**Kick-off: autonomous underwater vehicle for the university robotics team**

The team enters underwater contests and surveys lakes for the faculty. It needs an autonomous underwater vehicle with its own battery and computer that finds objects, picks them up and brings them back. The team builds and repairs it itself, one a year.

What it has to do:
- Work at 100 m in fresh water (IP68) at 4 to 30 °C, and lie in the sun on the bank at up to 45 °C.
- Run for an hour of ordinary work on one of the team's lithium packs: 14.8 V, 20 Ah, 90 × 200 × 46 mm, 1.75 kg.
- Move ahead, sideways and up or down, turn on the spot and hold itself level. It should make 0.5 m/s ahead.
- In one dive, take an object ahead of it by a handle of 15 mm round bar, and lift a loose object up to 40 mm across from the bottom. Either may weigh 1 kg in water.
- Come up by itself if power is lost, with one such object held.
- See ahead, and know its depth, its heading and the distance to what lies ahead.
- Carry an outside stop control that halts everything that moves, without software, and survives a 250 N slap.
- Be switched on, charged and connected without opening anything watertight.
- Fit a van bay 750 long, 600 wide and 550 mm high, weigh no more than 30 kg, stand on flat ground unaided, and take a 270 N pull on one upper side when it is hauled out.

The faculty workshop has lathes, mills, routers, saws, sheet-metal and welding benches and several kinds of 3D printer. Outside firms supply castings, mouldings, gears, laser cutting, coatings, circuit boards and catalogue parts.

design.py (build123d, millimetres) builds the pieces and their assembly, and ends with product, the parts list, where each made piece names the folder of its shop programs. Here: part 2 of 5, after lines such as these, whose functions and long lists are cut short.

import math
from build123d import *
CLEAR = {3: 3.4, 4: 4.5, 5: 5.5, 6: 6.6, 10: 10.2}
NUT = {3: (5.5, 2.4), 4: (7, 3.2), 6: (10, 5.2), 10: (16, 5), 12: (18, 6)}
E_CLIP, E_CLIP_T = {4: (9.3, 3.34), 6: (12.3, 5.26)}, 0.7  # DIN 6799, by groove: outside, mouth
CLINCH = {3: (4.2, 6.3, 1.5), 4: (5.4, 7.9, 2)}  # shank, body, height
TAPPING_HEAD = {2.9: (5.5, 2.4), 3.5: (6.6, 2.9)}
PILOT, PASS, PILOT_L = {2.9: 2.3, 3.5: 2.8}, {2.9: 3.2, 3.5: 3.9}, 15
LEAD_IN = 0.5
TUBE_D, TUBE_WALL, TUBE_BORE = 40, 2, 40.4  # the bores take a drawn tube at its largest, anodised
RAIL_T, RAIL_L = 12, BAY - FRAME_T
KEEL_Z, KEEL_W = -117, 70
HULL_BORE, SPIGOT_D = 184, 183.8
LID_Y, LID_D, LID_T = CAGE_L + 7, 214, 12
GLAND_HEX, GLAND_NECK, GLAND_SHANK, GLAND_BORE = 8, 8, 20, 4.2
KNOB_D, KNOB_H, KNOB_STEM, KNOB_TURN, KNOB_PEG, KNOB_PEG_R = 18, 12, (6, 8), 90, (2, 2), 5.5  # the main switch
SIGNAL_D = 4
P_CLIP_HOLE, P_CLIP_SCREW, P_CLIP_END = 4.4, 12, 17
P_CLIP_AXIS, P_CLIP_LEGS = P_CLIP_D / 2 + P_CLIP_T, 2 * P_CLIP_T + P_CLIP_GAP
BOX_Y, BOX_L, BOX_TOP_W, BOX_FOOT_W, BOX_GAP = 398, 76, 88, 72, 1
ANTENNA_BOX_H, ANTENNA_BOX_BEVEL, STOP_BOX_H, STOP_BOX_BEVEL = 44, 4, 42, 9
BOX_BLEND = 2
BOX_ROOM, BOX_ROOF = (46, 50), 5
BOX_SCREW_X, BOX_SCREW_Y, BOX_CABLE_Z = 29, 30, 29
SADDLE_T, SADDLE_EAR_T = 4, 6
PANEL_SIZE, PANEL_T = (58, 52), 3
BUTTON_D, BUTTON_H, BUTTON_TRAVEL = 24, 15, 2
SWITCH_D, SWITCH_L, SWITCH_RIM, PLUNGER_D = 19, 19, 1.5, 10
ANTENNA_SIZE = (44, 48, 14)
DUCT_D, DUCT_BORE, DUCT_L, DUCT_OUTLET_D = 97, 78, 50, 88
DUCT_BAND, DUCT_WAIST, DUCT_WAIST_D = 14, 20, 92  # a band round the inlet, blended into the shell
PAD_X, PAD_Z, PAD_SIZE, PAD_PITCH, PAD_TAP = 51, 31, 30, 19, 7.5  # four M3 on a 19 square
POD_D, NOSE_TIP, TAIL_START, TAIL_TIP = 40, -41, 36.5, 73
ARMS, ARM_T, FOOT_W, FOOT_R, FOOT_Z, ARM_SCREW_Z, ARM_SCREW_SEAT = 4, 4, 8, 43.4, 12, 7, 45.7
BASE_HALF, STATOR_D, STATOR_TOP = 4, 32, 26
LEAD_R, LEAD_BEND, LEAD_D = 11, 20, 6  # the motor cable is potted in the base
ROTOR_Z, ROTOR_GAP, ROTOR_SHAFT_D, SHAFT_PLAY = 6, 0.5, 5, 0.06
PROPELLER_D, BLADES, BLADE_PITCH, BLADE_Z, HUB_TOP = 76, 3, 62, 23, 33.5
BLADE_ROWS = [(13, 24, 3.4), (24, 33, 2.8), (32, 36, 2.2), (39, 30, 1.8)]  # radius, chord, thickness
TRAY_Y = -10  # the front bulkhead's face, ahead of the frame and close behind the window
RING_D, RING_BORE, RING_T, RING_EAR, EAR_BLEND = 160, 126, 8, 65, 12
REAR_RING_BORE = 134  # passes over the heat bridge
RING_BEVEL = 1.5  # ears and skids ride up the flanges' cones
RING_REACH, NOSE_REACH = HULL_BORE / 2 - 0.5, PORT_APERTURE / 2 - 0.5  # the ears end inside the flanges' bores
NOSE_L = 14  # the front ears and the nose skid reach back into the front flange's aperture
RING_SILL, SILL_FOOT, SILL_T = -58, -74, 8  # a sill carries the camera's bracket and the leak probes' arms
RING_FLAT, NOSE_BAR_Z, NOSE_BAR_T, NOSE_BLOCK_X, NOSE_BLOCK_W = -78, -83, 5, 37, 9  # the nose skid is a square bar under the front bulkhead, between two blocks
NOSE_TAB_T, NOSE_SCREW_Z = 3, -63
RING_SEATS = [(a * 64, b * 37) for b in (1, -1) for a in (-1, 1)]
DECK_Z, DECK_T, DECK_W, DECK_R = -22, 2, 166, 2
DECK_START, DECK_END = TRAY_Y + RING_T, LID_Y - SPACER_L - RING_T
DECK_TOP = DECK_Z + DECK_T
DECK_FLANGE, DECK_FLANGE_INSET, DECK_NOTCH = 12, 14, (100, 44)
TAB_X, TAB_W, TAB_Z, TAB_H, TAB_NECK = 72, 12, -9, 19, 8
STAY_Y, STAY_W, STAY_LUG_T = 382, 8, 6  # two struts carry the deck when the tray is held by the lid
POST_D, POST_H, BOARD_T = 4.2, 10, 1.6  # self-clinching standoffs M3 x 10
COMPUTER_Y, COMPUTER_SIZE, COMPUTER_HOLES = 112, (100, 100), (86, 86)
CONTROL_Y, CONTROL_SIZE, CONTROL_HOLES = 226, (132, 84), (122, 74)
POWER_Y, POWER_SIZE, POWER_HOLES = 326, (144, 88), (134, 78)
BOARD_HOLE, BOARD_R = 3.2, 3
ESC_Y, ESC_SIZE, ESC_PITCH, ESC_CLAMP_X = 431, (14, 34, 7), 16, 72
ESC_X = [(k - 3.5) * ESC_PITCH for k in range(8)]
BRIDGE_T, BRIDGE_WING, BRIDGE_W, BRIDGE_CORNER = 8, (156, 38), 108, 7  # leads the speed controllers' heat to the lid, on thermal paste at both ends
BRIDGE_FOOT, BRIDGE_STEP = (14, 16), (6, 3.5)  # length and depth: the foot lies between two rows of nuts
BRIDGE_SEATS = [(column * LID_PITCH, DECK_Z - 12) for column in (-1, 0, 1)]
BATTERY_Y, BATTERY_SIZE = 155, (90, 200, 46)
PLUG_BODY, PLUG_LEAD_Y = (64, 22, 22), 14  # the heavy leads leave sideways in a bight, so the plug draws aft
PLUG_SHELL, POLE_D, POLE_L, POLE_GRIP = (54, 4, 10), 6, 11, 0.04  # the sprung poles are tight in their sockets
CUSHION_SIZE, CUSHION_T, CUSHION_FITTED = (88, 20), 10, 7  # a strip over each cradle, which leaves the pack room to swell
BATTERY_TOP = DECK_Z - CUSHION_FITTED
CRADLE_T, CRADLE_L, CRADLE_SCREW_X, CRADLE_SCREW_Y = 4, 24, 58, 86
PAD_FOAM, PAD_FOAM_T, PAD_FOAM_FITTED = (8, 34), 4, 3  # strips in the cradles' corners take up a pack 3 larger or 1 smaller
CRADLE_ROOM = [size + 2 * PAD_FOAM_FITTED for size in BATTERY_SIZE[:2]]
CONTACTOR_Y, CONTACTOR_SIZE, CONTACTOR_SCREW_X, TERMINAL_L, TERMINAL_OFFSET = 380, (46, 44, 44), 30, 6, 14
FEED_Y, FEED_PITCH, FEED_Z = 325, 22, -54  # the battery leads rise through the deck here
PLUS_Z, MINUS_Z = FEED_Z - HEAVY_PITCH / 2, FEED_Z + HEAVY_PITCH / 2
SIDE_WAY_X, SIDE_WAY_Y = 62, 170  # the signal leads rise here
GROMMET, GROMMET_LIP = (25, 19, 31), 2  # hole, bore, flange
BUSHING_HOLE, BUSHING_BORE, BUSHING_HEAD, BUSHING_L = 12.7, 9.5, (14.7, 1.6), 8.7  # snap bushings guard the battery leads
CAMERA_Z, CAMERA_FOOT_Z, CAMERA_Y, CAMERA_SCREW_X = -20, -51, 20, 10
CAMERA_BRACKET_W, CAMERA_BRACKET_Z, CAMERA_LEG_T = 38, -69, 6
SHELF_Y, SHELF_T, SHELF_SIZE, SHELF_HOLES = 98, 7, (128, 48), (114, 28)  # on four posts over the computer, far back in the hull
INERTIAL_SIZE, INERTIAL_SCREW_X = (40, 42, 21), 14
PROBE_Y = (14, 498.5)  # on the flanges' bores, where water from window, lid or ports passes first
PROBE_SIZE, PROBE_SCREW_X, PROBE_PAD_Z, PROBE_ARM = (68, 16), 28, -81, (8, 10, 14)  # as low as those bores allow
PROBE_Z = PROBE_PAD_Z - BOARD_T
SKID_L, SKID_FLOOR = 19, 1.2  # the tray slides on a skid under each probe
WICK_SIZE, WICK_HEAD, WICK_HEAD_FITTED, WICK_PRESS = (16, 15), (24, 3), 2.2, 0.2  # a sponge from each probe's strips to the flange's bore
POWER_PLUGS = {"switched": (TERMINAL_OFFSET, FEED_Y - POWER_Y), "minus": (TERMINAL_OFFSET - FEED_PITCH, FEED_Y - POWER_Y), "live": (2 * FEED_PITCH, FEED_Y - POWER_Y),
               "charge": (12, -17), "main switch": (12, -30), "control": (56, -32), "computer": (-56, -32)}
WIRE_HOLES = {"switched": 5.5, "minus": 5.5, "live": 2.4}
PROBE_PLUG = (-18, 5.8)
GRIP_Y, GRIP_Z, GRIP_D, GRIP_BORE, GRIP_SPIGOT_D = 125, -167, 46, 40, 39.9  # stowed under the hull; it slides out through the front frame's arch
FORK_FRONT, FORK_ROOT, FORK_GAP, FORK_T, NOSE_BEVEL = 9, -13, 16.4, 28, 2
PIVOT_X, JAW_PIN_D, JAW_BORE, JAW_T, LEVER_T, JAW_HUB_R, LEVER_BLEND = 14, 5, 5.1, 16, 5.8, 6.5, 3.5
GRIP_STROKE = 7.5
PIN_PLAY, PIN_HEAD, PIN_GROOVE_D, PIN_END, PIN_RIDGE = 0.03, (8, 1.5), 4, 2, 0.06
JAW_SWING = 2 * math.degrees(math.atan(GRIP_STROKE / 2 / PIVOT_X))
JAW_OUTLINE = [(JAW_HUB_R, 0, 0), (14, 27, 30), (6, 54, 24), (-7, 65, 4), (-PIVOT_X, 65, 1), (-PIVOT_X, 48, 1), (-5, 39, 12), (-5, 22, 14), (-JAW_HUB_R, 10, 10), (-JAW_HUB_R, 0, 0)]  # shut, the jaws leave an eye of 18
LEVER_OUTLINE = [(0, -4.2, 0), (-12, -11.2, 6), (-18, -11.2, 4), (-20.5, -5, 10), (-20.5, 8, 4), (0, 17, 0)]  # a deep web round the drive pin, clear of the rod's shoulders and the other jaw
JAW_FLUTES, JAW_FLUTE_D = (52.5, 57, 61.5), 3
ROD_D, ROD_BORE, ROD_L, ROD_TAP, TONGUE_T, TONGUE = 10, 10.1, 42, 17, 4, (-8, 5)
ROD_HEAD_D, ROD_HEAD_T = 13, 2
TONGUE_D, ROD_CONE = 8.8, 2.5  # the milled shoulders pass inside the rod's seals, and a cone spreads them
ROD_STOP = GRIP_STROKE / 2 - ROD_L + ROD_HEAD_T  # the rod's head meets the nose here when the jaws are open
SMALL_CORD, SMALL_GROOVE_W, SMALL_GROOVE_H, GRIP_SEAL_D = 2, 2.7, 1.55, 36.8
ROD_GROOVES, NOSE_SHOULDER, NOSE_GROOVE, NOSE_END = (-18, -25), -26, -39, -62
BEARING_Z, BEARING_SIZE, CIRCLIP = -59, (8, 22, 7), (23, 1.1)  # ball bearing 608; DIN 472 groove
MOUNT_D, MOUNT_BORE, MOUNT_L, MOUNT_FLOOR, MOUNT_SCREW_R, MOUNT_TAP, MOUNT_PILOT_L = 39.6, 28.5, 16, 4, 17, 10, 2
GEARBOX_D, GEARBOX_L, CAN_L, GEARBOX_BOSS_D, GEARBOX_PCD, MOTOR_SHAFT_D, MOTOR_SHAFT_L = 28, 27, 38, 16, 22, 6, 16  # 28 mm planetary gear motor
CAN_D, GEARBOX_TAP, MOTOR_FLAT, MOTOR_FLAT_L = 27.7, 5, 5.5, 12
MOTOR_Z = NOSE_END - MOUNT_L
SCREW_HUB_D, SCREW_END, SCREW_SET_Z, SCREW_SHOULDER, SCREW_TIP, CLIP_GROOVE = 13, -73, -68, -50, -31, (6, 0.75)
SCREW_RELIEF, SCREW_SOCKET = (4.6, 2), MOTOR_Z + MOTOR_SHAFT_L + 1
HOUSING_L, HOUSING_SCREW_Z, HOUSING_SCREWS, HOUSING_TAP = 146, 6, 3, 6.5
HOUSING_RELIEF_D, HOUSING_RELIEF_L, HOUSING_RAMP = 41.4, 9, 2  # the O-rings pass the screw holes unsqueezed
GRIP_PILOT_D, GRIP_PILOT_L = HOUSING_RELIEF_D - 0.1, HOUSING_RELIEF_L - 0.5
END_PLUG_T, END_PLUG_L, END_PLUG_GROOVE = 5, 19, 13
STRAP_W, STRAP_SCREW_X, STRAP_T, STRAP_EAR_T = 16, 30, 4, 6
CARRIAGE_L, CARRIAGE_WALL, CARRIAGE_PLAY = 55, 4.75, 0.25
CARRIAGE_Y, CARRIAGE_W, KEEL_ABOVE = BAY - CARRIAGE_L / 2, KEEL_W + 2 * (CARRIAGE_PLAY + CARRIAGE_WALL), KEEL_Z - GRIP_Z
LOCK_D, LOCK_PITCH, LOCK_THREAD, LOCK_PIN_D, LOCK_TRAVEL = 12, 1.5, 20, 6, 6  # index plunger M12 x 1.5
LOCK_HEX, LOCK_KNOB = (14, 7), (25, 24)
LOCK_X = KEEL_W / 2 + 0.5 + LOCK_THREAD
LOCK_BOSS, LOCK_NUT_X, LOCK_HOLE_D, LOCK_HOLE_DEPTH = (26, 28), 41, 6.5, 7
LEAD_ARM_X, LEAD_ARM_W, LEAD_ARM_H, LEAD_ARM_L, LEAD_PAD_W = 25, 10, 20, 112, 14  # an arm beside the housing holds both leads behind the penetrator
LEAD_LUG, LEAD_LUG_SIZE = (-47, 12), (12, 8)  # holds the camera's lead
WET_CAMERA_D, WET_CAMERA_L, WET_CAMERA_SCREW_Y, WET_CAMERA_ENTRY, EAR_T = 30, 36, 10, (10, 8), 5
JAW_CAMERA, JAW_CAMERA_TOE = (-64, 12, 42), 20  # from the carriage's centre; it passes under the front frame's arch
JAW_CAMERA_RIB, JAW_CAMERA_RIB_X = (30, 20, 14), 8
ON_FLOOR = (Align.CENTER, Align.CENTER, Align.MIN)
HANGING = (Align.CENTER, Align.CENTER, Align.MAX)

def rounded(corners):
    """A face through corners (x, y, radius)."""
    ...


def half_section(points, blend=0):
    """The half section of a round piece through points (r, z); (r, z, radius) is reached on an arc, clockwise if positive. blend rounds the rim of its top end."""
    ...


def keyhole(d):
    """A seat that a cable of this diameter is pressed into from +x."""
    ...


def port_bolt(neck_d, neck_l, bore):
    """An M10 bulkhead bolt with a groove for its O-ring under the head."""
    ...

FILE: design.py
def make_main_switch_knob():
    """Stands on its switch, whose peg ends the quarter turn."""
    with BuildPart() as knob:
        Cylinder(KNOB_D / 2, KNOB_H, align=ON_FLOOR)
        with Locations((0, 0, KNOB_H)):
            with GridLocations(0, KNOB_D / 2 + 5, 1, 2):
                Box(KNOB_D, KNOB_D / 2, 2 * KNOB_H / 3, align=HANGING, mode=Mode.SUBTRACT)
        with BuildSketch():
            with BuildLine(mode=Mode.PRIVATE) as way:
                CenterArc((0, 0), KNOB_PEG_R, 0, -KNOB_TURN)
            SlotArc(way.line.edge(), KNOB_PEG[0] + 0.06)
        extrude(amount=KNOB_PEG[1] + 0.3, mode=Mode.SUBTRACT)
        Cylinder(KNOB_STEM[0] / 2, KNOB_STEM[1], align=HANGING)
    return knob.part


def make_depth_sensor():
    with BuildPart() as sensor:
        add(port_bolt(14, 3, 0))
        with Locations((0, 0, GLAND_HEX + 3)):
            Hole(3, 4)
    return sensor.part


# Boxes on the top tubes: the tube's axis is y

def box_screw_seats():
    return [(a * BOX_SCREW_X, b * BOX_SCREW_Y) for a in (-1, 1) for b in (-1, 1)]


def top_box(height, bevel):
    with BuildPart() as box:
        with BuildSketch(Plane.XY.offset(BOX_GAP / 2)):
            RectangleRounded(BOX_FOOT_W, BOX_L, 3)
        with BuildSketch(Plane.XY.offset(height - bevel)):
            RectangleRounded(BOX_TOP_W, BOX_L, 4)
        with BuildSketch(Plane.XY.offset(height)):
            RectangleRounded(BOX_TOP_W - 2 * bevel, BOX_L - bevel, 3)
        loft(ruled=True)
        fillet(box.faces().sort_by(Axis.Z)[-1].outer_wire().edges(), BOX_BLEND)
        Cylinder(TUBE_D / 2, BOX_L, rotation=(90, 0, 0), mode=Mode.SUBTRACT)
        with BuildSketch():
            RectangleRounded(*BOX_ROOM, 0.8)
        extrude(amount=height - BOX_ROOF, mode=Mode.SUBTRACT)
        with Locations(*box_screw_seats()):
            Cylinder(PILOT[3.5] / 2, 12, align=ON_FLOOR, mode=Mode.SUBTRACT)
        with Locations(Plane((0, 0, BOX_CABLE_Z), z_dir=(1, 0, 0))):
            Cylinder(2.5, BOX_TOP_W, align=ON_FLOOR, mode=Mode.SUBTRACT)  # cable hole; the resin that fills it and the room is not drawn
    return box.part


def make_antenna_box():
    return top_box(ANTENNA_BOX_H, ANTENNA_BOX_BEVEL)


def make_stop_box():
    with BuildPart() as box:
        add(top_box(STOP_BOX_H, STOP_BOX_BEVEL))
        with BuildSketch(Plane.XY.offset(STOP_BOX_H)):
            RectangleRounded(PANEL_SIZE[0] + 0.4, PANEL_SIZE[1] + 0.4, 3.2)
        extrude(amount=-PANEL_T, mode=Mode.SUBTRACT)
        Hole(SWITCH_D / 2 + 6)
    return box.part


def make_stop_panel():
    with BuildPart() as panel:
        with BuildSketch():
            RectangleRounded(*PANEL_SIZE, 3)
            Circle(SWITCH_D / 2 + 0.1, mode=Mode.SUBTRACT)
        extrude(amount=PANEL_T)
    return panel.part


def make_box_saddle():
    with BuildPart() as saddle:
        Cylinder(TUBE_D / 2 + SADDLE_T, BOX_L, rotation=(90, 0, 0))
        with BuildSketch():
            RectangleRounded(BOX_FOOT_W, BOX_L, 3)
        extrude(amount=-SADDLE_EAR_T - BOX_GAP / 2)
        split(bisect_by=Plane.XY.offset(-BOX_GAP / 2), keep=Keep.BOTTOM)
        Cylinder(TUBE_D / 2, BOX_L, rotation=(90, 0, 0), mode=Mode.SUBTRACT)
        with Locations(*box_screw_seats()):
            Hole(PASS[3.5] / 2)
    return saddle.part


def make_stop_switch():
    """The sealed body; the panel's face is z = 0."""
    with BuildPart() as switch:
        Cylinder(BUTTON_D / 2 - 1, SWITCH_RIM, align=ON_FLOOR)
        Cylinder(SWITCH_D / 2, SWITCH_L, align=HANGING)
        with Locations((0, 0, SWITCH_RIM)):
            Hole(PLUNGER_D / 2 + 0.03, 8 + BUTTON_TRAVEL)
    return switch.part


def make_stop_button():
    with BuildPart() as button:
        with Locations((0, 0, SWITCH_RIM + BUTTON_TRAVEL)):
            Cylinder(BUTTON_D / 2, BUTTON_H, align=ON_FLOOR)
            fillet(button.edges().sort_by(Axis.Z)[-1], 2)
            Cylinder(PLUNGER_D / 2, 9, align=HANGING)
    return button.part


def make_antenna():
    with BuildPart() as antenna:
        Box(*ANTENNA_SIZE, align=HANGING)
        fillet(antenna.edges().filter_by(Axis.Z), 4)
    return antenna.part


# Thruster

def make_duct():
    outer, bore, outlet, pod = DUCT_D / 2, DUCT_BORE / 2, DUCT_OUTLET_D / 2, POD_D / 2
    with BuildPart() as duct:
        revolve(half_section([(bore + 1.5, DUCT_L), (bore, 38, -70), (bore, 12), (outer - 5, 0, -20), (outer, 4, -4), (outer, DUCT_BAND),
                              (DUCT_WAIST_D / 2, DUCT_WAIST, 9), (outlet, DUCT_L, -300)]), Axis.Z)
        with BuildSketch(Plane.YZ.offset(PAD_X)):
            with Locations((0, PAD_Z)):
                RectangleRounded(PAD_SIZE, PAD_SIZE, 5)
        extrude(amount=bore + 2 - PAD_X)
        revolve(half_section([(pod - 2.5, TAIL_START), (pod, TAIL_START), (2, TAIL_TIP - 1, -52), (0, TAIL_TIP, -3), (0, TAIL_TIP - 6), (pod - 2.5, TAIL_START + 2, 45)]), Axis.Z)
        for k in range(ARMS):  # the struts of the tail cone
            with BuildSketch(Plane.XZ.rotated((0, 0, k * 360 / ARMS))):
                Polygon((pod - 1.5, 41), (bore + 1.2, 43), (bore + 2.5, DUCT_L), (22, DUCT_L + 3), (11.5, DUCT_L + 10), align=None)
            extrude(amount=1.5, both=True)
        with BuildSketch():  # pockets for the motor's feet
            with PolarLocations(FOOT_R, ARMS):
                Rectangle(20, FOOT_W + 0.4)
            Circle(FOOT_R + 0.2, mode=Mode.INTERSECT)
        extrude(amount=FOOT_Z, mode=Mode.SUBTRACT)
        with PolarLocations(0, ARMS):
            with Locations(Plane((PAD_X, 0, ARM_SCREW_Z), z_dir=(1, 0, 0))):
                CounterBoreHole(1.6, 3.1, PAD_X - ARM_SCREW_SEAT, 12)
        with Locations(Plane((PAD_X, 0, PAD_Z), x_dir=(0, 1, 0), z_dir=(1, 0, 0))):
            with GridLocations(PAD_PITCH, PAD_PITCH, 2, 2):
                Hole(3 / 2, PAD_TAP)
    return duct.part


def make_thruster_motor():
    """Nose cone, base with its arms, and potted stator."""
    pod = POD_D / 2
    with BuildPart() as motor:
        revolve(half_section([(0, NOSE_TIP), (8, NOSE_TIP + 3.5, -11), (pod, -10, -42), (pod, BASE_HALF), (STATOR_D / 2, BASE_HALF), (STATOR_D / 2, STATOR_TOP), (0, STATOR_TOP)]), Axis.Z)
        for k in range(ARMS):
            with BuildSketch(Plane.XZ.rotated((0, 0, k * 360 / ARMS))):
                Polygon((pod - 1, -BASE_HALF), (36, 2), (36, FOOT_Z), (pod + 2, BASE_HALF), (pod - 1, BASE_HALF), align=None)
            extrude(amount=ARM_T / 2, both=True)
        with BuildSketch(Plane.XY.offset(2)):
            with PolarLocations(FOOT_R, ARMS):
                Rectangle(17, FOOT_W)
            Circle(FOOT_R, mode=Mode.INTERSECT)
        extrude(amount=FOOT_Z - 2)
        with Locations((0, 0, STATOR_TOP)):
            Hole(ROTOR_SHAFT_D / 2, STATOR_TOP + 1)
        with BuildSketch(Plane.XY.offset(-BASE_HALF)):  # the cable's exit
            with Locations((LEAD_R, 0)):
                Circle(LEAD_D / 2 + 0.75)
        revolve(axis=Axis((LEAD_R + LEAD_BEND, 0, -BASE_HALF), (0, -1, 0)), revolution_arc=90, mode=Mode.SUBTRACT)
        with PolarLocations(0, ARMS):
            with Locations(Plane((FOOT_R, 0, ARM_SCREW_Z), z_dir=(1, 0, 0))):
                Hole(2.9 / 2, 8)
    return motor.part


def propeller(hand):
    """With the rotor's bell and shaft."""
    with BuildPart() as screw:
        for k in range(BLADES):
            for radius, chord, thickness in BLADE_ROWS:
                with BuildSketch(Plane.YZ.rotated((0, 0, k * 360 / BLADES)).offset(radius)):
                    with Locations((0, BLADE_Z)):
                        slope = math.degrees(math.atan(BLADE_PITCH / (2 * math.pi * max(radius, POD_D / 2))))
                        SlotOverall(chord, thickness, rotation=hand * slope)
            loft()
        Cylinder(PROPELLER_D / 2, HUB_TOP, align=ON_FLOOR, mode=Mode.INTERSECT)
        with Locations((0, 0, HUB_TOP)):
            Cylinder(POD_D / 2, HUB_TOP - ROTOR_Z, align=HANGING)
        Cylinder(STATOR_D / 2 + ROTOR_GAP, STATOR_TOP + ROTOR_GAP, align=ON_FLOOR, mode=Mode.SUBTRACT)
        Cylinder((ROTOR_SHAFT_D - SHAFT_PLAY) / 2, HUB_TOP, align=ON_FLOOR)
    return screw.part


def make_right_propeller():
    return propeller(1)


def make_left_propeller():
    return propeller(-1)


# Tray

def corner_seats(spacing, y=0):
    return [(a * spacing[0] / 2, y + b * spacing[1] / 2) for a in (-1, 1) for b in (-1, 1)]


POST_SEATS = corner_seats(COMPUTER_HOLES, COMPUTER_Y) + corner_seats(CONTROL_HOLES, CONTROL_Y) + corner_seats(POWER_HOLES, POWER_Y)
CRADLE_SEATS = corner_seats((2 * CRADLE_SCREW_X, 2 * CRADLE_SCREW_Y), BATTERY_Y)
CONTACTOR_SEATS = [(side * CONTACTOR_SCREW_X, CONTACTOR_Y) for side in (-1, 1)]
ESC_CLAMP_SEATS = [(side * ESC_CLAMP_X, ESC_Y) for side in (-1, 1)]
STAY_SEATS = [(x, STAY_Y) for x, _ in RING_SEATS[:2]]
FEED_SEATS = [(POWER_PLUGS[name][0], FEED_Y) for name in ("switched", "minus", "live")]
SIDE_WAY_SEATS = [(side * SIDE_WAY_X, SIDE_WAY_Y) for side in (-1, 1)]
SHELF_SEATS = corner_seats(SHELF_HOLES, SHELF_Y)
DECK_HOLES = [(POST_SEATS, POST_D), (CRADLE_SEATS + CONTACTOR_SEATS + STAY_SEATS + SHELF_SEATS, CLINCH[4][0]), (ESC_CLAMP_SEATS, CLEAR[4]),
              (FEED_SEATS, BUSHING_HOLE), (SIDE_WAY_SEATS, GROMMET[0])]
DECK_FLAT = (DECK_W - 2 * (DECK_R + DECK_T), DECK_END - DECK_START - 2 * TAB_NECK)
DECK_FLANGE_L = DECK_FLAT[1] - 2 * DECK_FLANGE_INSET


def bent_leg(radius, thickness, height, neck):
    """The section of a leg bent square: its outer corner at the origin, the flat along +x, the leg along +y."""
    return rounded([(0, 0, radius + thickness), (neck, 0, 0), (neck, thickness, 0), (thickness, thickness, radius), (thickness, height, 0), (0, height, 0)])


def deck_face():
    """The part of the deck that stays flat."""
    with BuildSketch() as face:
        with Locations((0, (DECK_START + DECK_END) / 2)):
            RectangleRounded(*DECK_FLAT, 1)
        with Locations((0, DECK_START)):
            RectangleRounded(DECK_NOTCH[0], 2 * DECK_NOTCH[1], 5, mode=Mode.SUBTRACT)
        for seats, diameter in DECK_HOLES:
            with Locations(*seats):
                Circle(diameter / 2, mode=Mode.SUBTRACT)
    return face.sketch


def make_deck():
    with BuildPart() as deck:
        extrude(deck_face(), DECK_T, dir=(0, 0, 1))
        for side in (-1, 1):
            across = Plane((side * DECK_W / 2, (DECK_START + DECK_END) / 2, DECK_T), x_dir=(-side, 0, 0), z_dir=(0, -side, 0))
            extrude(across * bent_leg(DECK_R, DECK_T, DECK_FLANGE, TAB_NECK), DECK_FLANGE_L / 2, both=True)
            for y, inward in ((DECK_START, 1), (DECK_END, -1)):
                along = Plane((side * TAB_X, y, 0), x_dir=(0, inward, 0), z_dir=(inward, 0, 0))
                extrude(along * bent_leg(DECK_R, DECK_T, TAB_H, TAB_NECK), TAB_W / 2, both=True)
        with Locations(*[Plane((side * TAB_X, DECK_START, TAB_Z - DECK_Z), z_dir=(0, 1, 0)) for side in (-1, 1)]):
            Hole(CLEAR[3] / 2)
    return deck.part


def eared_ring(reach, bore):
    """A bulkhead's outline, with the pilots for the deck's tabs."""
    with BuildSketch() as face:
        Circle(RING_D / 2)
        Rectangle(2 * RING_EAR, 2 * RING_EAR)
        fillet(face.vertices().filter_by(lambda v: abs(math.hypot(v.X, v.Y) - RING_D / 2) < 0.01 and abs(v.Y) > 1), EAR_BLEND)
        Circle(reach, mode=Mode.INTERSECT)
        Circle(bore / 2, mode=Mode.SUBTRACT)
        with Locations(*[(side * TAB_X, TAB_Z) for side in (-1, 1)]):
            Circle(PILOT[2.9] / 2, mode=Mode.SUBTRACT)
    return face.sketch


def bevelled(reach, length):
    """The room for what slides in the hull, from a bulkhead's face at z = 0 aft."""
    return half_section([(0, 0), (reach - RING_BEVEL, 0), (reach + 1, -RING_BEVEL - 1), (reach + 1, RING_BEVEL + 1 - length), (reach - RING_BEVEL, -length), (0, -length)])


def probe_sill(front, back, probe):
    """A sill between two distances behind a bulkhead's face, with two arms to a leak probe at the third."""
    width, length, height = PROBE_ARM
    arm = rounded([(back, RING_SILL, 0), (back, SILL_FOOT, 0), (probe - length / 2, PROBE_PAD_Z, 0), (probe + length / 2, PROBE_PAD_Z, 0), (probe + length / 2, PROBE_PAD_Z + height, 2)])
    with BuildPart() as sill:
        with Locations((0, (RING_SILL + SILL_FOOT) / 2, -front)):
            Box(2 * PROBE_SCREW_X + width, RING_SILL - SILL_FOOT, back - front, align=HANGING)
        for side in (-1, 1):
            extrude(Plane((side * PROBE_SCREW_X, 0, 0), x_dir=(0, 0, -1), z_dir=(1, 0, 0)) * arm, width / 2, both=True)
        with Locations(*[Plane((side * PROBE_SCREW_X, PROBE_PAD_Z, -probe), z_dir=(0, -1, 0)) for side in (-1, 1)]):
            Hole(PILOT[2.9] / 2)
    return sill.part


NOSE_SEATS = [(side * NOSE_BLOCK_X, NOSE_SCREW_Z) for side in (-1, 1)]


def make_front_bulkhead():
    """Its face is z = 0."""
    with BuildPart() as ring:
        extrude(eared_ring(NOSE_REACH, RING_BORE), NOSE_L, dir=(0, 0, -1))
        revolve(bevelled(NOSE_REACH, NOSE_L), Axis.Z, mode=Mode.INTERSECT)
        with BuildSketch(Plane.XY.offset(-RING_T)):  # only the ears are deep
            Circle(RING_D / 2 + 2)
            Rectangle(RING_D / 2 + EAR_BLEND, 2 * NOSE_REACH)
            Rectangle(2 * NOSE_REACH, RING_D / 2 + EAR_BLEND)
        extrude(amount=-NOSE_L, mode=Mode.SUBTRACT)
        with Locations((0, RING_FLAT)):
            Box(RING_D, RING_D, NOSE_L, align=(Align.CENTER, Align.MAX, Align.MAX), mode=Mode.SUBTRACT)
        add(probe_sill(RING_T, RING_T + SILL_T, PROBE_Y[0] - TRAY_Y))
        with Locations(*[Plane((side * CAMERA_SCREW_X, CAMERA_BRACKET_Z, -RING_T - SILL_T), z_dir=(0, 0, -1)) for side in (-1, 1)]):
            Hole(PILOT[2.9] / 2, SILL_T + 1)
        with Locations(*NOSE_SEATS):
            Hole(PILOT[2.9] / 2)
    return ring.part


def make_nose_skid():
    """The front bulkhead's face is z = 0."""
    with BuildPart() as skid:
        with Locations((0, NOSE_BAR_Z)):
            Box(2 * NOSE_BLOCK_X, NOSE_BAR_T, NOSE_BAR_T, align=HANGING)
        with BuildSketch():  # the blocks follow the ring
            with Locations(*NOSE_SEATS):
                Rectangle(NOSE_BLOCK_W, NOSE_REACH, align=(Align.CENTER, Align.MAX))
            Circle(RING_D / 2 + 0.2, mode=Mode.SUBTRACT)
        extrude(amount=-NOSE_L)
        with BuildSketch(Plane.XY.offset(-RING_T)):  # tabs behind it
            with Locations(*NOSE_SEATS):
                Rectangle(NOSE_BLOCK_W, NOSE_SCREW_Z - NOSE_BAR_Z, align=(Align.CENTER, Align.MAX))
                Circle(NOSE_BLOCK_W / 2)
                Circle(PASS[2.9] / 2, mode=Mode.SUBTRACT)
        extrude(amount=-NOSE_TAB_T)
        revolve(bevelled(NOSE_REACH, NOSE_L), Axis.Z, mode=Mode.INTERSECT)
        Cylinder(NOSE_REACH, NOSE_L, align=HANGING, mode=Mode.INTERSECT)
    return skid.part


def make_rear_bulkhead():
    """Its face toward the deck is z = 0."""
    with BuildPart() as ring:
        extrude(eared_ring(RING_REACH, REAR_RING_BORE), RING_T, dir=(0, 0, -1))
        revolve(bevelled(RING_REACH, RING_T), Axis.Z, mode=Mode.INTERSECT)
        with Locations(*RING_SEATS):
            Hole(CLEAR[4] / 2)
        add(probe_sill(0, RING_T, PROBE_Y[1] - DECK_END))
    return ring.part


def make_tray_stay():
    """In the hull's directions, from the deck up to a seat of the rear bulkhead."""
    seat, lug, foot = RING_SEATS[0][1], DECK_END - STAY_LUG_T, DECK_TOP + STAY_LUG_T
    with BuildPart() as stay:
        extrude(Plane.YZ * rounded([(STAY_Y - 6, DECK_TOP, 0), (STAY_Y + 16, DECK_TOP, 0), (DECK_END, seat - 14, 0), (DECK_END, seat + 6, 0), (lug, seat + 6, 2), (lug, seat - 6, 2),
                                    (STAY_Y + 7, foot, 4), (STAY_Y - 6, foot, 2)]), STAY_W / 2, both=True)
        with Locations((0, STAY_Y, foot), Plane((0, lug, seat), z_dir=(0, -1, 0))):
            Hole(CLEAR[4] / 2, STAY_LUG_T)
    return stay.part


def make_camera_bracket():
    """In the hull's directions, behind the front bulkhead."""
    with BuildPart() as bracket:
        with BuildSketch(Plane.YZ):
            foot, front, back = CAMERA_BRACKET_Z - 6, DECK_START + SILL_T, DECK_START + SILL_T + CAMERA_LEG_T
            Polygon((front, foot), (back, foot), (back, RING_SILL), (CAMERA_Y + 12, RING_SILL), (CAMERA_Y + 12, CAMERA_FOOT_Z), (front, CAMERA_FOOT_Z), align=None)
        extrude(amount=CAMERA_BRACKET_W / 2, both=True)
        with Locations(*[(side * CAMERA_SCREW_X, CAMERA_Y, CAMERA_FOOT_Z) for side in (-1, 1)]):
            Hole(CLEAR[3] / 2)
        with Locations(*[Plane((side * CAMERA_SCREW_X, 0, CAMERA_BRACKET_Z), z_dir=(0, 1, 0)) for side in (-1, 1)]):
            Hole(PASS[2.9] / 2)
    return bracket.part


def make_camera():
    """On its foot, looking along -y."""
    lens = CAMERA_Z - CAMERA_FOOT_Z
    with BuildPart() as camera:
        with BuildSketch(Plane.XZ):
            with Locations((0, lens)):
                RectangleRounded(60, 28, 8)
            Trapezoid(48, lens - 12, 75, align=(Align.CENTER, Align.MAX), rotation=180)
        extrude(amount=12, both=True)
        with Locations(Plane((0, -12, lens), z_dir=(0, -1, 0))):
            Cylinder(10, 8, align=ON_FLOOR)
        chamfer(camera.faces().sort_by(Axis.Y)[0].edges(), 1)
        with Locations(Plane((0, -20, lens), z_dir=(0, -1, 0))):
            CounterBoreHole(3, 7, 1, 2.5)  # bezel and lens
        with BuildSketch(Plane.XZ.offset(12)):  # a window on each side
            with Locations(*[(side * 20, lens) for side in (-1, 1)]):
                SlotOverall(9, 3)
        extrude(amount=-0.8, mode=Mode.SUBTRACT)
        with GridLocations(2 * CAMERA_SCREW_X, 0, 2, 1):
            Cylinder(3 / 2, 7, align=ON_FLOOR, mode=Mode.SUBTRACT)
    return camera.part


def make_shelf():
    with BuildPart() as shelf:
        with BuildSketch():
            RectangleRounded(*SHELF_SIZE, 5)
            with GridLocations(*SHELF_HOLES, 2, 2):
                Circle(CLEAR[4] / 2, mode=Mode.SUBTRACT)
            with GridLocations(2 * INERTIAL_SCREW_X, 0, 2, 1):
                Circle(CLEAR[3] / 2, mode=Mode.SUBTRACT)
        extrude(amount=SHELF_T)
    return shelf.part


def make_inertial_unit():
    with BuildPart() as unit:
        Box(*INERTIAL_SIZE, align=ON_FLOOR)
        fillet(unit.edges().filter_by(Axis.Y).group_by(Axis.Z)[-1], 5)
        with Locations(Plane((0, INERTIAL_SIZE[1] / 2, INERTIAL_SIZE[2] / 2), z_dir=(0, 1, 0))):
            Cylinder(4.5, 6, align=ON_FLOOR)  # socket
        with GridLocations(2 * INERTIAL_SCREW_X, 0, 2, 1):
            Cylinder(3 / 2, 7, align=ON_FLOOR, mode=Mode.SUBTRACT)
    return unit.part


def board(size, seats):
    with BuildPart() as plate:
        with BuildSketch():
            RectangleRounded(*size, BOARD_R)
            with Locations(*seats):
                Circle(BOARD_HOLE / 2, mode=Mode.SUBTRACT)
        extrude(amount=BOARD_T)
    return plate.part


PROBE_SEATS = [(side * PROBE_SCREW_X, 0) for side in (-1, 1)]


def make_control_board():
    return board(CONTROL_SIZE, corner_seats(CONTROL_HOLES))


def make_power_board():
    with BuildPart() as plate:
        add(board(POWER_SIZE, corner_seats(POWER_HOLES)))
        for name, diameter in WIRE_HOLES.items():
            with Locations(POWER_PLUGS[name]):
                Hole(diameter / 2)
    return plate.part


def make_leak_probe():
    return board(PROBE_SIZE, PROBE_SEATS)


def make_probe_skid():
    """Under a leak probe, whose underside is z = 0."""
    with BuildPart() as skid:
        with Locations((0, 0, -PROBE_Z)):
            Cylinder(RING_REACH, SKID_L, rotation=(90, 0, 0))
        chamfer(skid.edges().filter_by(GeomType.CIRCLE), RING_BEVEL)
        Box(PROBE_SIZE[0], SKID_L, RING_D, align=HANGING, mode=Mode.INTERSECT)
        Box(WICK_SIZE[0] + 0.4, WICK_SIZE[1] + 0.4, RING_D, mode=Mode.SUBTRACT)
        Box(WICK_HEAD[0] + 0.4, WICK_SIZE[1] + 0.4, WICK_HEAD_FITTED, align=HANGING, mode=Mode.SUBTRACT)
        with Locations(PROBE_PLUG):
            Box(8, 4, 2, align=HANGING, mode=Mode.SUBTRACT)  # for the lead's solder joints
        with Locations(*[Plane((x, y, -SKID_FLOOR - 5), z_dir=(0, 0, -1)) for x, y in PROBE_SEATS]):
            CounterBoreHole(PASS[2.9] / 2, TAPPING_HEAD[2.9][0] / 2 + 0.3, 5)
    return skid.part


def make_wick():
    """Hangs along -y from the probe's strips, with its head in the skid's recess, and presses on the flange's bore."""
    with BuildPart() as wick:
        with BuildSketch():
            with Locations((0, -PROBE_Z)):
                Circle(HULL_BORE / 2 + WICK_PRESS)
            Rectangle(WICK_SIZE[0], HULL_BORE / 2, align=(Align.CENTER, Align.MAX), mode=Mode.INTERSECT)
            with Locations((0, -WICK_HEAD_FITTED)):
                Rectangle(*WICK_HEAD, align=(Align.CENTER, Align.MIN))
        extrude(amount=WICK_SIZE[1])
    return wick.part

def make_computer():
    with BuildPart() as computer:
        add(board(COMPUTER_SIZE, corner_seats(COMPUTER_HOLES)))
        with Locations((0, -6, BOARD_T)):
            Box(70, 48, 28, align=ON_FLOOR)  # module, heat sink and fan
        with Locations((0, -6, BOARD_T + 10)):
            with GridLocations(6, 0, 11, 1):
                Box(3.5, 48, 12, align=ON_FLOOR, mode=Mode.SUBTRACT)
        with Locations((0, -6, BOARD_T + 28)):
            Hole(20, 4)
        with Locations((0, COMPUTER_SIZE[1] / 2 - 10, BOARD_T)):
            with GridLocations(16, 0, 5, 1):
                Box(14, 18, 14, align=ON_FLOOR)  # supply, Ethernet and USB sockets
    return computer.part


def make_speed_controller():
    with BuildPart() as controller:
        Box(*ESC_SIZE, align=ON_FLOOR)
        fillet(controller.edges().filter_by(Axis.Y).group_by(Axis.Z)[-1], 2)
    return controller.part


def make_controller_clamp():
    with BuildPart() as clamp:
        Box(2 * ESC_CLAMP_X + 12, 14, ESC_SIZE[2] + 5, align=ON_FLOOR)
        with Locations(*[(x, 0) for x in ESC_X]):
            Box(ESC_SIZE[0] + 0.4, *ESC_SIZE[1:], align=ON_FLOOR, mode=Mode.SUBTRACT)
        with GridLocations(2 * ESC_CLAMP_X, 0, 2, 1):
            Hole(CLEAR[4] / 2)
    return clamp.part


def bridge_face():
    """The heat bridge from above; the lid's inner face is y = 0."""
    wing, front, back = BRIDGE_WING[0] / 2, ESC_Y - BRIDGE_WING[1] / 2 - LID_Y, ESC_Y + BRIDGE_WING[1] / 2 - LID_Y
    half = [(wing, front, BRIDGE_CORNER), (wing, back, BRIDGE_CORNER), (BRIDGE_W / 2, back, BRIDGE_CORNER), (BRIDGE_W / 2, 0, 1)]
    return rounded(half + [(-x, y, radius) for x, y, radius in half[::-1]])


def make_heat_bridge():
    """Lies under the deck, whose underside is z = 0."""
    with BuildPart() as bridge:
        extrude(bridge_face(), BRIDGE_FOOT[1], dir=(0, 0, -1))
        with Locations((0, -BRIDGE_FOOT[0], -BRIDGE_T)):
            Box(DECK_W, LID_Y, BRIDGE_FOOT[1], align=(Align.CENTER, Align.MAX, Align.MAX), mode=Mode.SUBTRACT)
        Box(DECK_W, *BRIDGE_STEP, align=(Align.CENTER, Align.MAX, Align.MAX), mode=Mode.SUBTRACT)
        with Locations(*[(x, y - LID_Y) for x, y in ESC_CLAMP_SEATS]):
            Hole(4 / 2)
        with Locations(*[Plane((x, 0, z - DECK_Z), z_dir=(0, 1, 0)) for x, z in BRIDGE_SEATS]):
            Hole(CLEAR[4] / 2, BRIDGE_FOOT[0])
    return bridge.part


def make_battery():
    with BuildPart() as battery:
        Box(*BATTERY_SIZE, align=HANGING)
        fillet(battery.edges().filter_by(Axis.Y), 5)
        with Locations((0, BATTERY_SIZE[1] / 2, FEED_Z - BATTERY_TOP)):
            Box(*[size + 0.2 for size in PLUG_SHELL], align=(Align.CENTER, Align.MAX, Align.CENTER), mode=Mode.SUBTRACT)
            with GridLocations(FEED_PITCH, 0, 2, 1):
                Cylinder(POLE_D / 2, POLE_L + 1, rotation=(90, 0, 0), align=ON_FLOOR, mode=Mode.SUBTRACT)
    return battery.part


def foam_strip(size, thickness):
    with BuildPart() as strip:
        with BuildSketch():
            RectangleRounded(*size, 3)
        extrude(amount=thickness)
    return strip.part


def make_battery_cushion():
    return foam_strip(CUSHION_SIZE, CUSHION_T)


def make_battery_pad():
    return foam_strip(PAD_FOAM, PAD_FOAM_T)


def make_battery_plug():
    with BuildPart() as plug:
        Box(*PLUG_SHELL, align=(Align.CENTER, Align.MAX, Align.CENTER))
        with GridLocations(FEED_PITCH, 0, 2, 1):
            Cylinder((POLE_D + POLE_GRIP) / 2, POLE_L, rotation=(90, 0, 0), align=ON_FLOOR)
        Box(*PLUG_BODY, align=(Align.CENTER, Align.MIN, Align.CENTER))
    return plug.part


def make_battery_cradle():
    """Hangs under the deck, with its end wall's inner face at y = 0 and the battery toward +y."""
    width, height = CRADLE_ROOM[0], BATTERY_SIZE[2] + CUSHION_FITTED
    with BuildPart() as cradle:
        with BuildSketch(Plane.XZ.offset(CRADLE_T)) as face:
            Rectangle(width + 2 * CRADLE_T, height + CRADLE_T, align=(Align.CENTER, Align.MAX))
            fillet(face.vertices().group_by(Axis.Y)[0], 10)
            Rectangle(2 * CRADLE_SCREW_X + 12, CRADLE_T + 1, align=(Align.CENTER, Align.MAX))
        extrude(amount=-CRADLE_L - CRADLE_T)
        with BuildSketch(Plane.XZ) as pocket:
            Rectangle(width, height, align=(Align.CENTER, Align.MAX))
            fillet(pocket.vertices().group_by(Axis.Y)[0], 5)
        extrude(amount=-CRADLE_L, mode=Mode.SUBTRACT)
        Box(PLUG_BODY[0] + 8, CRADLE_L, height - 8, align=HANGING, mode=Mode.SUBTRACT)  # room for the plug
        with Locations(*[(side * CRADLE_SCREW_X, CRADLE_ROOM[1] / 2 - CRADLE_SCREW_Y) for side in (-1, 1)]):
            Hole(CLEAR[4] / 2)
    return cradle.part


def make_contactor():
    with BuildPart() as contactor:
        Box(*CONTACTOR_SIZE, align=HANGING)
        fillet(contactor.edges().filter_by(Axis.Y).group_by(Axis.Z)[0], 6)
        Box(2 * CONTACTOR_SCREW_X + 12, 16, 5, align=HANGING)
        with Locations(*[Plane((x, -CONTACTOR_SIZE[1] / 2, PLUS_Z - DECK_Z), z_dir=(0, -1, 0)) for x, _ in FEED_SEATS[:2]]):
            Cylinder(5.5, TERMINAL_L, align=ON_FLOOR)  # terminals under their boots
        with GridLocations(2 * CONTACTOR_SCREW_X, 0, 2, 1):
            Hole(CLEAR[4] / 2)
    return contactor.part


# Main gripper

def small_groove(radius, floor, start):
    """An O-ring groove from start toward -z."""
    return [(radius, start), (floor, start), (floor, start - SMALL_GROOVE_W), (radius, start - SMALL_GROOVE_W)]


def housing_pilot(shoulder):
    """From a shoulder toward -z, over the land that fills the housing's relief, down to the spigot."""
    return [(GRIP_PILOT_D / 2, shoulder), (GRIP_PILOT_D / 2, shoulder - GRIP_PILOT_L + LEAD_IN), (GRIP_PILOT_D / 2 - LEAD_IN, shoulder - GRIP_PILOT_L), (GRIP_SPIGOT_D / 2, shoulder - GRIP_PILOT_L)]


def radial_seats(radius, z):
    """The housing's screws, the first one underneath, so that no head meets the frames' arches."""
    return [Rot(0, 0, 270 + k * 360 / HOUSING_SCREWS) * Location(Plane((radius, 0, z), z_dir=(1, 0, 0))) for k in range(HOUSING_SCREWS)]


def make_gripper_nose():
    outer, spigot, rod, seat = GRIP_D / 2, GRIP_SPIGOT_D / 2, ROD_BORE / 2, BEARING_SIZE[1] / 2
    pilot, end, shoulder = MOUNT_BORE / 2 - 0.05, NOSE_END - MOUNT_PILOT_L, BEARING_Z + BEARING_SIZE[2]
    rod_seals = [point for start in ROD_GROOVES[::-1] for point in small_groove(rod, ROD_D / 2 + SMALL_GROOVE_H, start)[::-1]]
    with BuildPart() as nose:
        revolve(half_section([
            (rod, FORK_FRONT), (outer - NOSE_BEVEL, FORK_FRONT), (outer, FORK_FRONT - NOSE_BEVEL), (outer, NOSE_SHOULDER), *housing_pilot(NOSE_SHOULDER),
            *small_groove(spigot, GRIP_BORE / 2 - SMALL_GROOVE_H, NOSE_GROOVE), (spigot, NOSE_END + LEAD_IN), (spigot - LEAD_IN, NOSE_END), (pilot, NOSE_END), (pilot, end),
            (seat + LEAD_IN, end), (seat, end + LEAD_IN), (seat, BEARING_Z - CIRCLIP[1]), (CIRCLIP[0] / 2, BEARING_Z - CIRCLIP[1]), (CIRCLIP[0] / 2, BEARING_Z), (seat, BEARING_Z),
            (seat, shoulder), (seat - 2, shoulder), (seat - 2, ROD_STOP), (rod + LEAD_IN, ROD_STOP), (rod, ROD_STOP + LEAD_IN), *rod_seals]), Axis.Z)
        with Locations((0, 0, FORK_ROOT)):
            Box(2 * GRIP_D, FORK_GAP, GRIP_D, align=ON_FLOOR, mode=Mode.SUBTRACT)
            with GridLocations(0, FORK_T + 10, 1, 2):
                Box(GRIP_D, 10, GRIP_D, align=ON_FLOOR, mode=Mode.SUBTRACT)
        with Locations(Plane.XZ):
            with GridLocations(2 * PIVOT_X, 0, 2, 1):
                Hole(JAW_PIN_D / 2)
            with Locations((0, -GRIP_STROKE / 2)):  # the drive pin is driven in and out here
                Hole(CLEAR[JAW_PIN_D] / 2)
        with Locations(*radial_seats(GRIP_PILOT_D / 2, NOSE_SHOULDER - HOUSING_SCREW_Z)):
            Hole(3 / 2, HOUSING_TAP + 1)
        with Locations(*[(0, way * MOUNT_SCREW_R, NOSE_END) for way in (-1, 1)]):
            Cylinder(3 / 2, MOUNT_TAP + 1, align=ON_FLOOR, mode=Mode.SUBTRACT)
    return nose.part


HOUSING_MOUTH = [(HOUSING_RELIEF_D / 2 + LEAD_IN, 0), (HOUSING_RELIEF_D / 2, LEAD_IN), (HOUSING_RELIEF_D / 2, HOUSING_RELIEF_L), (GRIP_BORE / 2, HOUSING_RELIEF_L + HOUSING_RAMP)]


def make_gripper_housing():
    outer = GRIP_D / 2
    with BuildPart() as housing:
        revolve(half_section([*HOUSING_MOUTH[::-1], (outer, 0), (outer, HOUSING_L), *[(r, HOUSING_L - z) for r, z in HOUSING_MOUTH]]), Axis.Z)
        with Locations(*radial_seats(outer, HOUSING_SCREW_Z), *radial_seats(outer, HOUSING_L - HOUSING_SCREW_Z)):
            Hole(CLEAR[3] / 2, 5)
    return housing.part


def make_gripper_plug():
    """The housing's end is z = 0; the flange stands toward +z."""
    outer, spigot = GRIP_D / 2, GRIP_SPIGOT_D / 2
    with BuildPart() as plug:
        revolve(half_section([
            (10 / 2, END_PLUG_T), (outer - 1, END_PLUG_T), (outer, END_PLUG_T - 1), (outer, 0), *housing_pilot(0), *small_groove(spigot, GRIP_BORE / 2 - SMALL_GROOVE_H, -END_PLUG_GROOVE),
            (spigot, LEAD_IN - END_PLUG_L), (spigot - LEAD_IN, -END_PLUG_L), (10 / 2, -END_PLUG_L)]), Axis.Z)
        with Locations(*radial_seats(GRIP_PILOT_D / 2, -HOUSING_SCREW_Z)):
            Hole(3 / 2, HOUSING_TAP + 1)
    return plug.part


GEARBOX_SEATS = corner_seats((GEARBOX_PCD / math.sqrt(2),) * 2)


def make_motor_mount():
    with BuildPart() as mount:
        Cylinder(MOUNT_D / 2, MOUNT_L, align=ON_FLOOR)
        with Locations((0, 0, MOUNT_L)):
            CounterBoreHole(GEARBOX_BOSS_D / 2 + 0.05, MOUNT_BORE / 2, MOUNT_L - MOUNT_FLOOR)
        with Locations(*GEARBOX_SEATS):
            Hole(CLEAR[3] / 2)
        with PolarLocations(MOUNT_SCREW_R, 2, 90):
            Hole(CLEAR[3] / 2)
        with Locations(Plane((MOUNT_D / 2, 0, SCREW_SET_Z - MOTOR_Z), z_dir=(1, 0, 0))):  # for the set screw's key
            Hole(CLEAR[4] / 2, 8)
    return mount.part


def make_lead_screw():
    hub, journal, clip = SCREW_HUB_D / 2, BEARING_SIZE[0] / 2, BEARING_Z + BEARING_SIZE[2]
    relief, run_out = SCREW_RELIEF[0] / 2, SCREW_SHOULDER + SCREW_RELIEF[1]
    with BuildPart() as screw:
        revolve(half_section([
            (0, SCREW_TIP), (relief, SCREW_TIP), (6 / 2, SCREW_TIP - 0.7), (6 / 2, run_out), (relief, run_out), (relief, SCREW_SHOULDER), (journal - 0.3, SCREW_SHOULDER), (journal, SCREW_SHOULDER - 0.3),
            (journal, clip + CLIP_GROOVE[1]), (CLIP_GROOVE[0] / 2, clip + CLIP_GROOVE[1]), (CLIP_GROOVE[0] / 2, clip), (journal, clip), (journal, BEARING_Z),
            (hub - 1, BEARING_Z), (hub - 1, BEARING_Z - 2), (hub, BEARING_Z - 3), (hub, SCREW_END), (MOTOR_SHAFT_D / 2, SCREW_END), (MOTOR_SHAFT_D / 2, SCREW_SOCKET), (0, SCREW_SOCKET)]), Axis.Z)
        with Locations(Plane((hub, 0, SCREW_SET_Z), z_dir=(1, 0, 0))):
            Hole(3 / 2, hub)
    return screw.part


def make_push_rod():
    """The drive pin lies at z = 0."""
    rod, head, tongue = ROD_D / 2, ROD_HEAD_D / 2, TONGUE_D / 2
    with BuildPart() as push:
        revolve(half_section([
            (0, TONGUE[1]), (tongue - LEAD_IN, TONGUE[1]), (tongue, TONGUE[1] - LEAD_IN), (tongue, TONGUE[0]), (rod, TONGUE[0] - ROD_CONE),
            (rod, ROD_HEAD_T - ROD_L), (head, ROD_HEAD_T - ROD_L), (head, -ROD_L), (6 / 2, -ROD_L), (6 / 2, ROD_TAP + 2 - ROD_L), (0, ROD_TAP + 2 - ROD_L)]), Axis.Z)
        with Locations((0, 0, TONGUE[0])):
            with GridLocations(0, TONGUE_T + ROD_D, 1, 2):
                Box(2 * ROD_D, ROD_D, ROD_L, align=ON_FLOOR, mode=Mode.SUBTRACT)
        with Locations(Plane.XZ):
            Hole(JAW_PIN_D / 2)
    return push.part


LEVER_ANGLE = 180 + JAW_SWING / 2
LEVER_SLOT = (PIVOT_X - 0.4, PIVOT_X + 0.9, JAW_BORE)  # nearest and farthest centre, width


def finger_face():
    with BuildSketch() as face:
        add(rounded(JAW_OUTLINE))
        Circle(JAW_HUB_R)
    return face.sketch


def jaw_face():
    """The finger with its lever."""
    with BuildSketch() as face:
        add(finger_face())
        add(rounded(LEVER_OUTLINE))
        fillet([v for v in face.vertices() if -JAW_HUB_R < v.X < -1 and v.Y < LEVER_OUTLINE[-1][1]], LEVER_BLEND)
    return face.sketch


def make_jaw():
    """About its pivot, as it stands when shut."""
    near, far, width = LEVER_SLOT
    with BuildPart() as jaw:
        extrude(finger_face(), JAW_T, dir=(0, 0, 1))
        extrude(jaw_face(), LEVER_T, dir=(0, 0, 1))
        with BuildSketch():
            Circle(JAW_BORE / 2)
            with PolarLocations((near + far) / 2, 1, LEVER_ANGLE):
                SlotCenterToCenter(far - near, width)
            with Locations(*[(-PIVOT_X, y) for y in JAW_FLUTES]):
                Circle(JAW_FLUTE_D / 2)
        extrude(amount=JAW_T, mode=Mode.SUBTRACT)
    return jaw.part


def make_jaw_pin():
    """The head's underside is z = 0."""
    shank, groove, head, clip = (JAW_PIN_D - PIN_PLAY) / 2, PIN_GROOVE_D / 2, PIN_HEAD[0] / 2, -FORK_T - 0.2
    under = clip - E_CLIP_T - 0.05
    with BuildPart() as pin:
        revolve(half_section([(0, PIN_HEAD[1]), (head, PIN_HEAD[1]), (head, 0), (shank, 0), (shank, clip), (groove, clip), (groove, under), (shank, under),
                              (shank, under - PIN_END + LEAD_IN), (shank - LEAD_IN, under - PIN_END), (0, under - PIN_END)]), Axis.Z)
    return pin.part


def make_drive_pin():
    """The ridges of its three grooves are drawn as one band."""
    with BuildPart() as pin:
        add(make_pin(JAW_PIN_D - PIN_PLAY, JAW_T))
        with Locations((0, 0, JAW_T / 2)):
            Cylinder((JAW_PIN_D + PIN_RIDGE) / 2, TONGUE_T)
    return pin.part


def camera_ear(reach):
    """The plate behind a gripper's camera, forked for its lead. It reaches toward +x."""
    half = WET_CAMERA_D / 2
    with BuildPart() as ear:
        with BuildSketch():
            add(rounded([(-half, -half, 6), (reach, -half, 0), (reach, half, 0), (-half, half, 6)]))
            with Locations((-half, 0)):
                SlotCenterToCenter(2 * half, WET_CAMERA_ENTRY[0] + 0.5, mode=Mode.SUBTRACT)
            with GridLocations(0, 2 * WET_CAMERA_SCREW_Y, 1, 2):
                Circle(CLEAR[3] / 2, mode=Mode.SUBTRACT)
        extrude(amount=-EAR_T)
    return ear.part


JAW_CAMERA_SEAT = Pos(*JAW_CAMERA) * Rot(0, JAW_CAMERA_TOE, 0)
STRAP_SEATS = [Pos(0, 0, way * (CARRIAGE_L - STRAP_W) / 2) for way in (1, -1)]
ARM_CLIP_SEAT = Location(Plane((P_CLIP_AXIS, SIGNAL_D / 2, -LEAD_ARM_L), x_dir=(0, 1, 0), z_dir=(-1, 0, 0)))
LOCK_SEAT = Location(Plane((LOCK_X, KEEL_ABOVE, 0), x_dir=(0, 1, 0), z_dir=(1, 0, 0)))
LOCK_NUT_SEAT = LOCK_SEAT * Pos(0, 0, LOCK_NUT_X - LOCK_X)


def make_gripper_carriage():
    """In the gripper's directions: a sleeve round the keel, with a saddle for the housing at each end."""
    split_y, sleeve_h, nut_flats = BOX_GAP / 2, RAIL_T + CARRIAGE_W - KEEL_W, NUT[LOCK_D][0] + 0.4
    inner, outer, pad_front, pad_back = LEAD_ARM_X, LEAD_ARM_X + LEAD_ARM_W, LEAD_ARM_L - LEAD_PAD_W / 2, LEAD_ARM_L + LEAD_PAD_W / 2
    with BuildPart() as carriage:
        with Locations((0, KEEL_ABOVE)):
            Box(CARRIAGE_W, sleeve_h, CARRIAGE_L)
        fillet(carriage.edges().filter_by(Axis.Z).group_by(Axis.Y)[-1], 3)
        with BuildSketch(*STRAP_SEATS):  # saddles
            with Locations((0, split_y)):
                Rectangle(CARRIAGE_W, KEEL_ABOVE - split_y, align=(Align.CENTER, Align.MIN))
            Circle(GRIP_D / 2, mode=Mode.SUBTRACT)
        extrude(amount=STRAP_W / 2, both=True)
        with Locations(LOCK_SEAT):
            Box(*LOCK_BOSS, LOCK_THREAD, align=HANGING)
        add(JAW_CAMERA_SEAT * camera_ear(WET_CAMERA_D / 2))
        with Locations(JAW_CAMERA_SEAT * Pos(JAW_CAMERA_RIB_X, 0)):
            Box(*JAW_CAMERA_RIB, align=(Align.MIN, Align.CENTER, Align.MAX))
        with BuildSketch(Plane((0, split_y, 0), x_dir=(1, 0, 0), z_dir=(0, 1, 0))):  # the leads' arm
            add(rounded([(inner, CARRIAGE_L / 2, 0), (outer, CARRIAGE_L / 2, 0), (outer, pad_back, 20), (P_CLIP_AXIS, pad_back, 0), (P_CLIP_AXIS, pad_front, 0), (inner, pad_front, 8)]))
        extrude(amount=LEAD_ARM_H)
        with BuildSketch(Plane.XY.offset(-CARRIAGE_L / 2)):
            with Locations(Pos(*LEAD_LUG) * Rot(0, 0, 180)):
                with Locations((-LEAD_LUG_SIZE[0] / 2, 0)):
                    SlotCenterToCenter(LEAD_LUG_SIZE[0], LEAD_LUG_SIZE[0])
                add(keyhole(SIGNAL_D), mode=Mode.SUBTRACT)
        extrude(amount=LEAD_LUG_SIZE[1])
        with Locations((0, KEEL_ABOVE)):
            Box(KEEL_W + 2 * CARRIAGE_PLAY, RAIL_T + 2 * CARRIAGE_PLAY, CARRIAGE_L, mode=Mode.SUBTRACT)
        chamfer([edge for end in carriage.faces().filter_by(Plane.XY).filter_by(lambda face: abs(face.center().Z) > CARRIAGE_L / 2 - 0.01) for mouth in end.inner_wires() for edge in mouth.edges()], LEAD_IN)
        with BuildSketch(LOCK_NUT_SEAT * Pos(0, 0, NUT[LOCK_D][1])):  # the plunger's nut drops in from above
            RegularPolygon(nut_flats / 2, 6, major_radius=False)
            Rectangle(LOCK_BOSS[0], nut_flats, align=(Align.MIN, Align.CENTER))
        extrude(amount=-NUT[LOCK_D][1] - 0.4, mode=Mode.SUBTRACT)
        with Locations(LOCK_SEAT):
            Hole(LOCK_D / 2 + 0.2, LOCK_THREAD + 1)
        with Locations(*[seat * Location(Plane((side * STRAP_SCREW_X, split_y, 0), z_dir=(0, -1, 0))) for seat in STRAP_SEATS for side in (-1, 1)], ARM_CLIP_SEAT * Pos(P_CLIP_SCREW, 0)):
            Hole(PILOT[3.5] / 2, PILOT_L)
    return carriage.part


def make_slide_lock():
    """The plunger's body, seated on z = 0; its spring is not drawn."""
    with BuildPart() as body:
        Cylinder(LOCK_D / 2, LOCK_THREAD, align=HANGING)
        chamfer(body.edges().sort_by(Axis.Z)[0], 0.6 * LOCK_PITCH)
        extrude(socket_face(LOCK_HEX[0], 0), LOCK_HEX[1])
        Hole(LOCK_PIN_D / 2 + 0.03)
    return body.part


def make_slide_lock_pin():
    pin, rim, tip, under = LOCK_PIN_D / 2, LOCK_KNOB[0] / 2, -LOCK_THREAD - LOCK_TRAVEL, LOCK_HEX[1] + 0.3
    top = under + LOCK_KNOB[1]
    with BuildPart() as plunger:
        revolve(half_section([(0, tip), (pin - LEAD_IN, tip), (pin, tip + LEAD_IN), (pin, under), (0.6 * rim, under), (rim, top - 10, 16), (rim, top - 6), (0, top, -16.5)]), Axis.Z)
    return plunger.part


def make_wet_camera():
    with BuildPart() as camera:
        Cylinder(WET_CAMERA_D / 2, WET_CAMERA_L, align=ON_FLOOR)
        chamfer(camera.edges().filter_by(GeomType.CIRCLE), 1)
        with Locations((0, 0, WET_CAMERA_L)):
            Hole(WET_CAMERA_D / 2 - 4, 1.5)  # its glass lies behind a bezel
        Cylinder(WET_CAMERA_ENTRY[0] / 2, WET_CAMERA_ENTRY[1], align=HANGING)  # potted cable entry
        with GridLocations(0, 2 * WET_CAMERA_SCREW_Y, 1, 2):
            Cylinder(3 / 2, 7, align=ON_FLOOR, mode=Mode.SUBTRACT)
    return camera.part


def make_gripper_strap():
    with BuildPart() as strap:
        with BuildSketch():
            Circle(GRIP_D / 2 + STRAP_T)
            Rectangle(KEEL_W + 2, BOX_GAP + 2 * STRAP_EAR_T)
            Circle(GRIP_D / 2, mode=Mode.SUBTRACT)
        extrude(amount=STRAP_W / 2, both=True)
        split(bisect_by=Plane.XZ.offset(BOX_GAP / 2), keep=Keep.TOP)
        with Locations(*[Plane((side * STRAP_SCREW_X, -BOX_GAP / 2 - STRAP_EAR_T - 10, 0), z_dir=(0, -1, 0)) for side in (-1, 1)]):
            CounterBoreHole(PASS[3.5] / 2, TAPPING_HEAD[3.5][0] / 2 + 0.4, 10)
    return strap.part


def make_gearbox():
    with BuildPart() as box:
        Cylinder(GEARBOX_D / 2, GEARBOX_L, align=HANGING)
        chamfer(box.edges(), 0.4)
        with BuildSketch(Plane.XY.offset(-GEARBOX_TAP - 1), Plane.XY.offset(2 - GEARBOX_L)):
            Circle(GEARBOX_D / 2)
            Circle(GEARBOX_D / 2 - 0.4, mode=Mode.SUBTRACT)
        extrude(amount=0.5, mode=Mode.SUBTRACT)  # joints of front cover, ring gear and motor flange
        Cylinder(GEARBOX_BOSS_D / 2, 2, align=ON_FLOOR)
        with Locations(*GEARBOX_SEATS):
            Hole(3 / 2, GEARBOX_TAP)
        Hole(MOTOR_SHAFT_D / 2 + 0.1, GEARBOX_TAP)
    return box.part


def make_gear_motor():
    end = -GEARBOX_L - CAN_L
    with BuildPart() as motor:
        with Locations((0, 0, end)):
            Cylinder(CAN_D / 2, CAN_L, align=ON_FLOOR)
        fillet(motor.edges().group_by(Axis.Z)[0], 0.03 * CAN_D)
        with Locations((0, 0, end + 0.45 * CAN_L)):
            Cylinder(CAN_D / 2 + 0.08, 0.6 * CAN_L)  # flux ring
        with Locations((0, 0, end)):
            Cylinder(0.16 * CAN_D, 2, align=HANGING)  # rear bearing
        with Locations(*[(side * 0.33 * CAN_D, 0, end - 2.5) for side in (-1, 1)]):
            Box(0.5, 0.09 * CAN_D, 7)  # terminals
    return motor.part


def make_gear_motor_shaft():
    with BuildPart() as shaft:
        with Locations((0, 0, MOTOR_SHAFT_L)):
            Cylinder(MOTOR_SHAFT_D / 2, MOTOR_SHAFT_L + GEARBOX_TAP, align=HANGING)
        chamfer(shaft.edges().group_by(Axis.Z)[-1], 0.4)
        with Locations((MOTOR_FLAT, 0, MOTOR_SHAFT_L)):
            Box(MOTOR_SHAFT_D, MOTOR_SHAFT_D, MOTOR_FLAT_L, align=HANGING, mode=Mode.SUBTRACT)
    return shaft.part
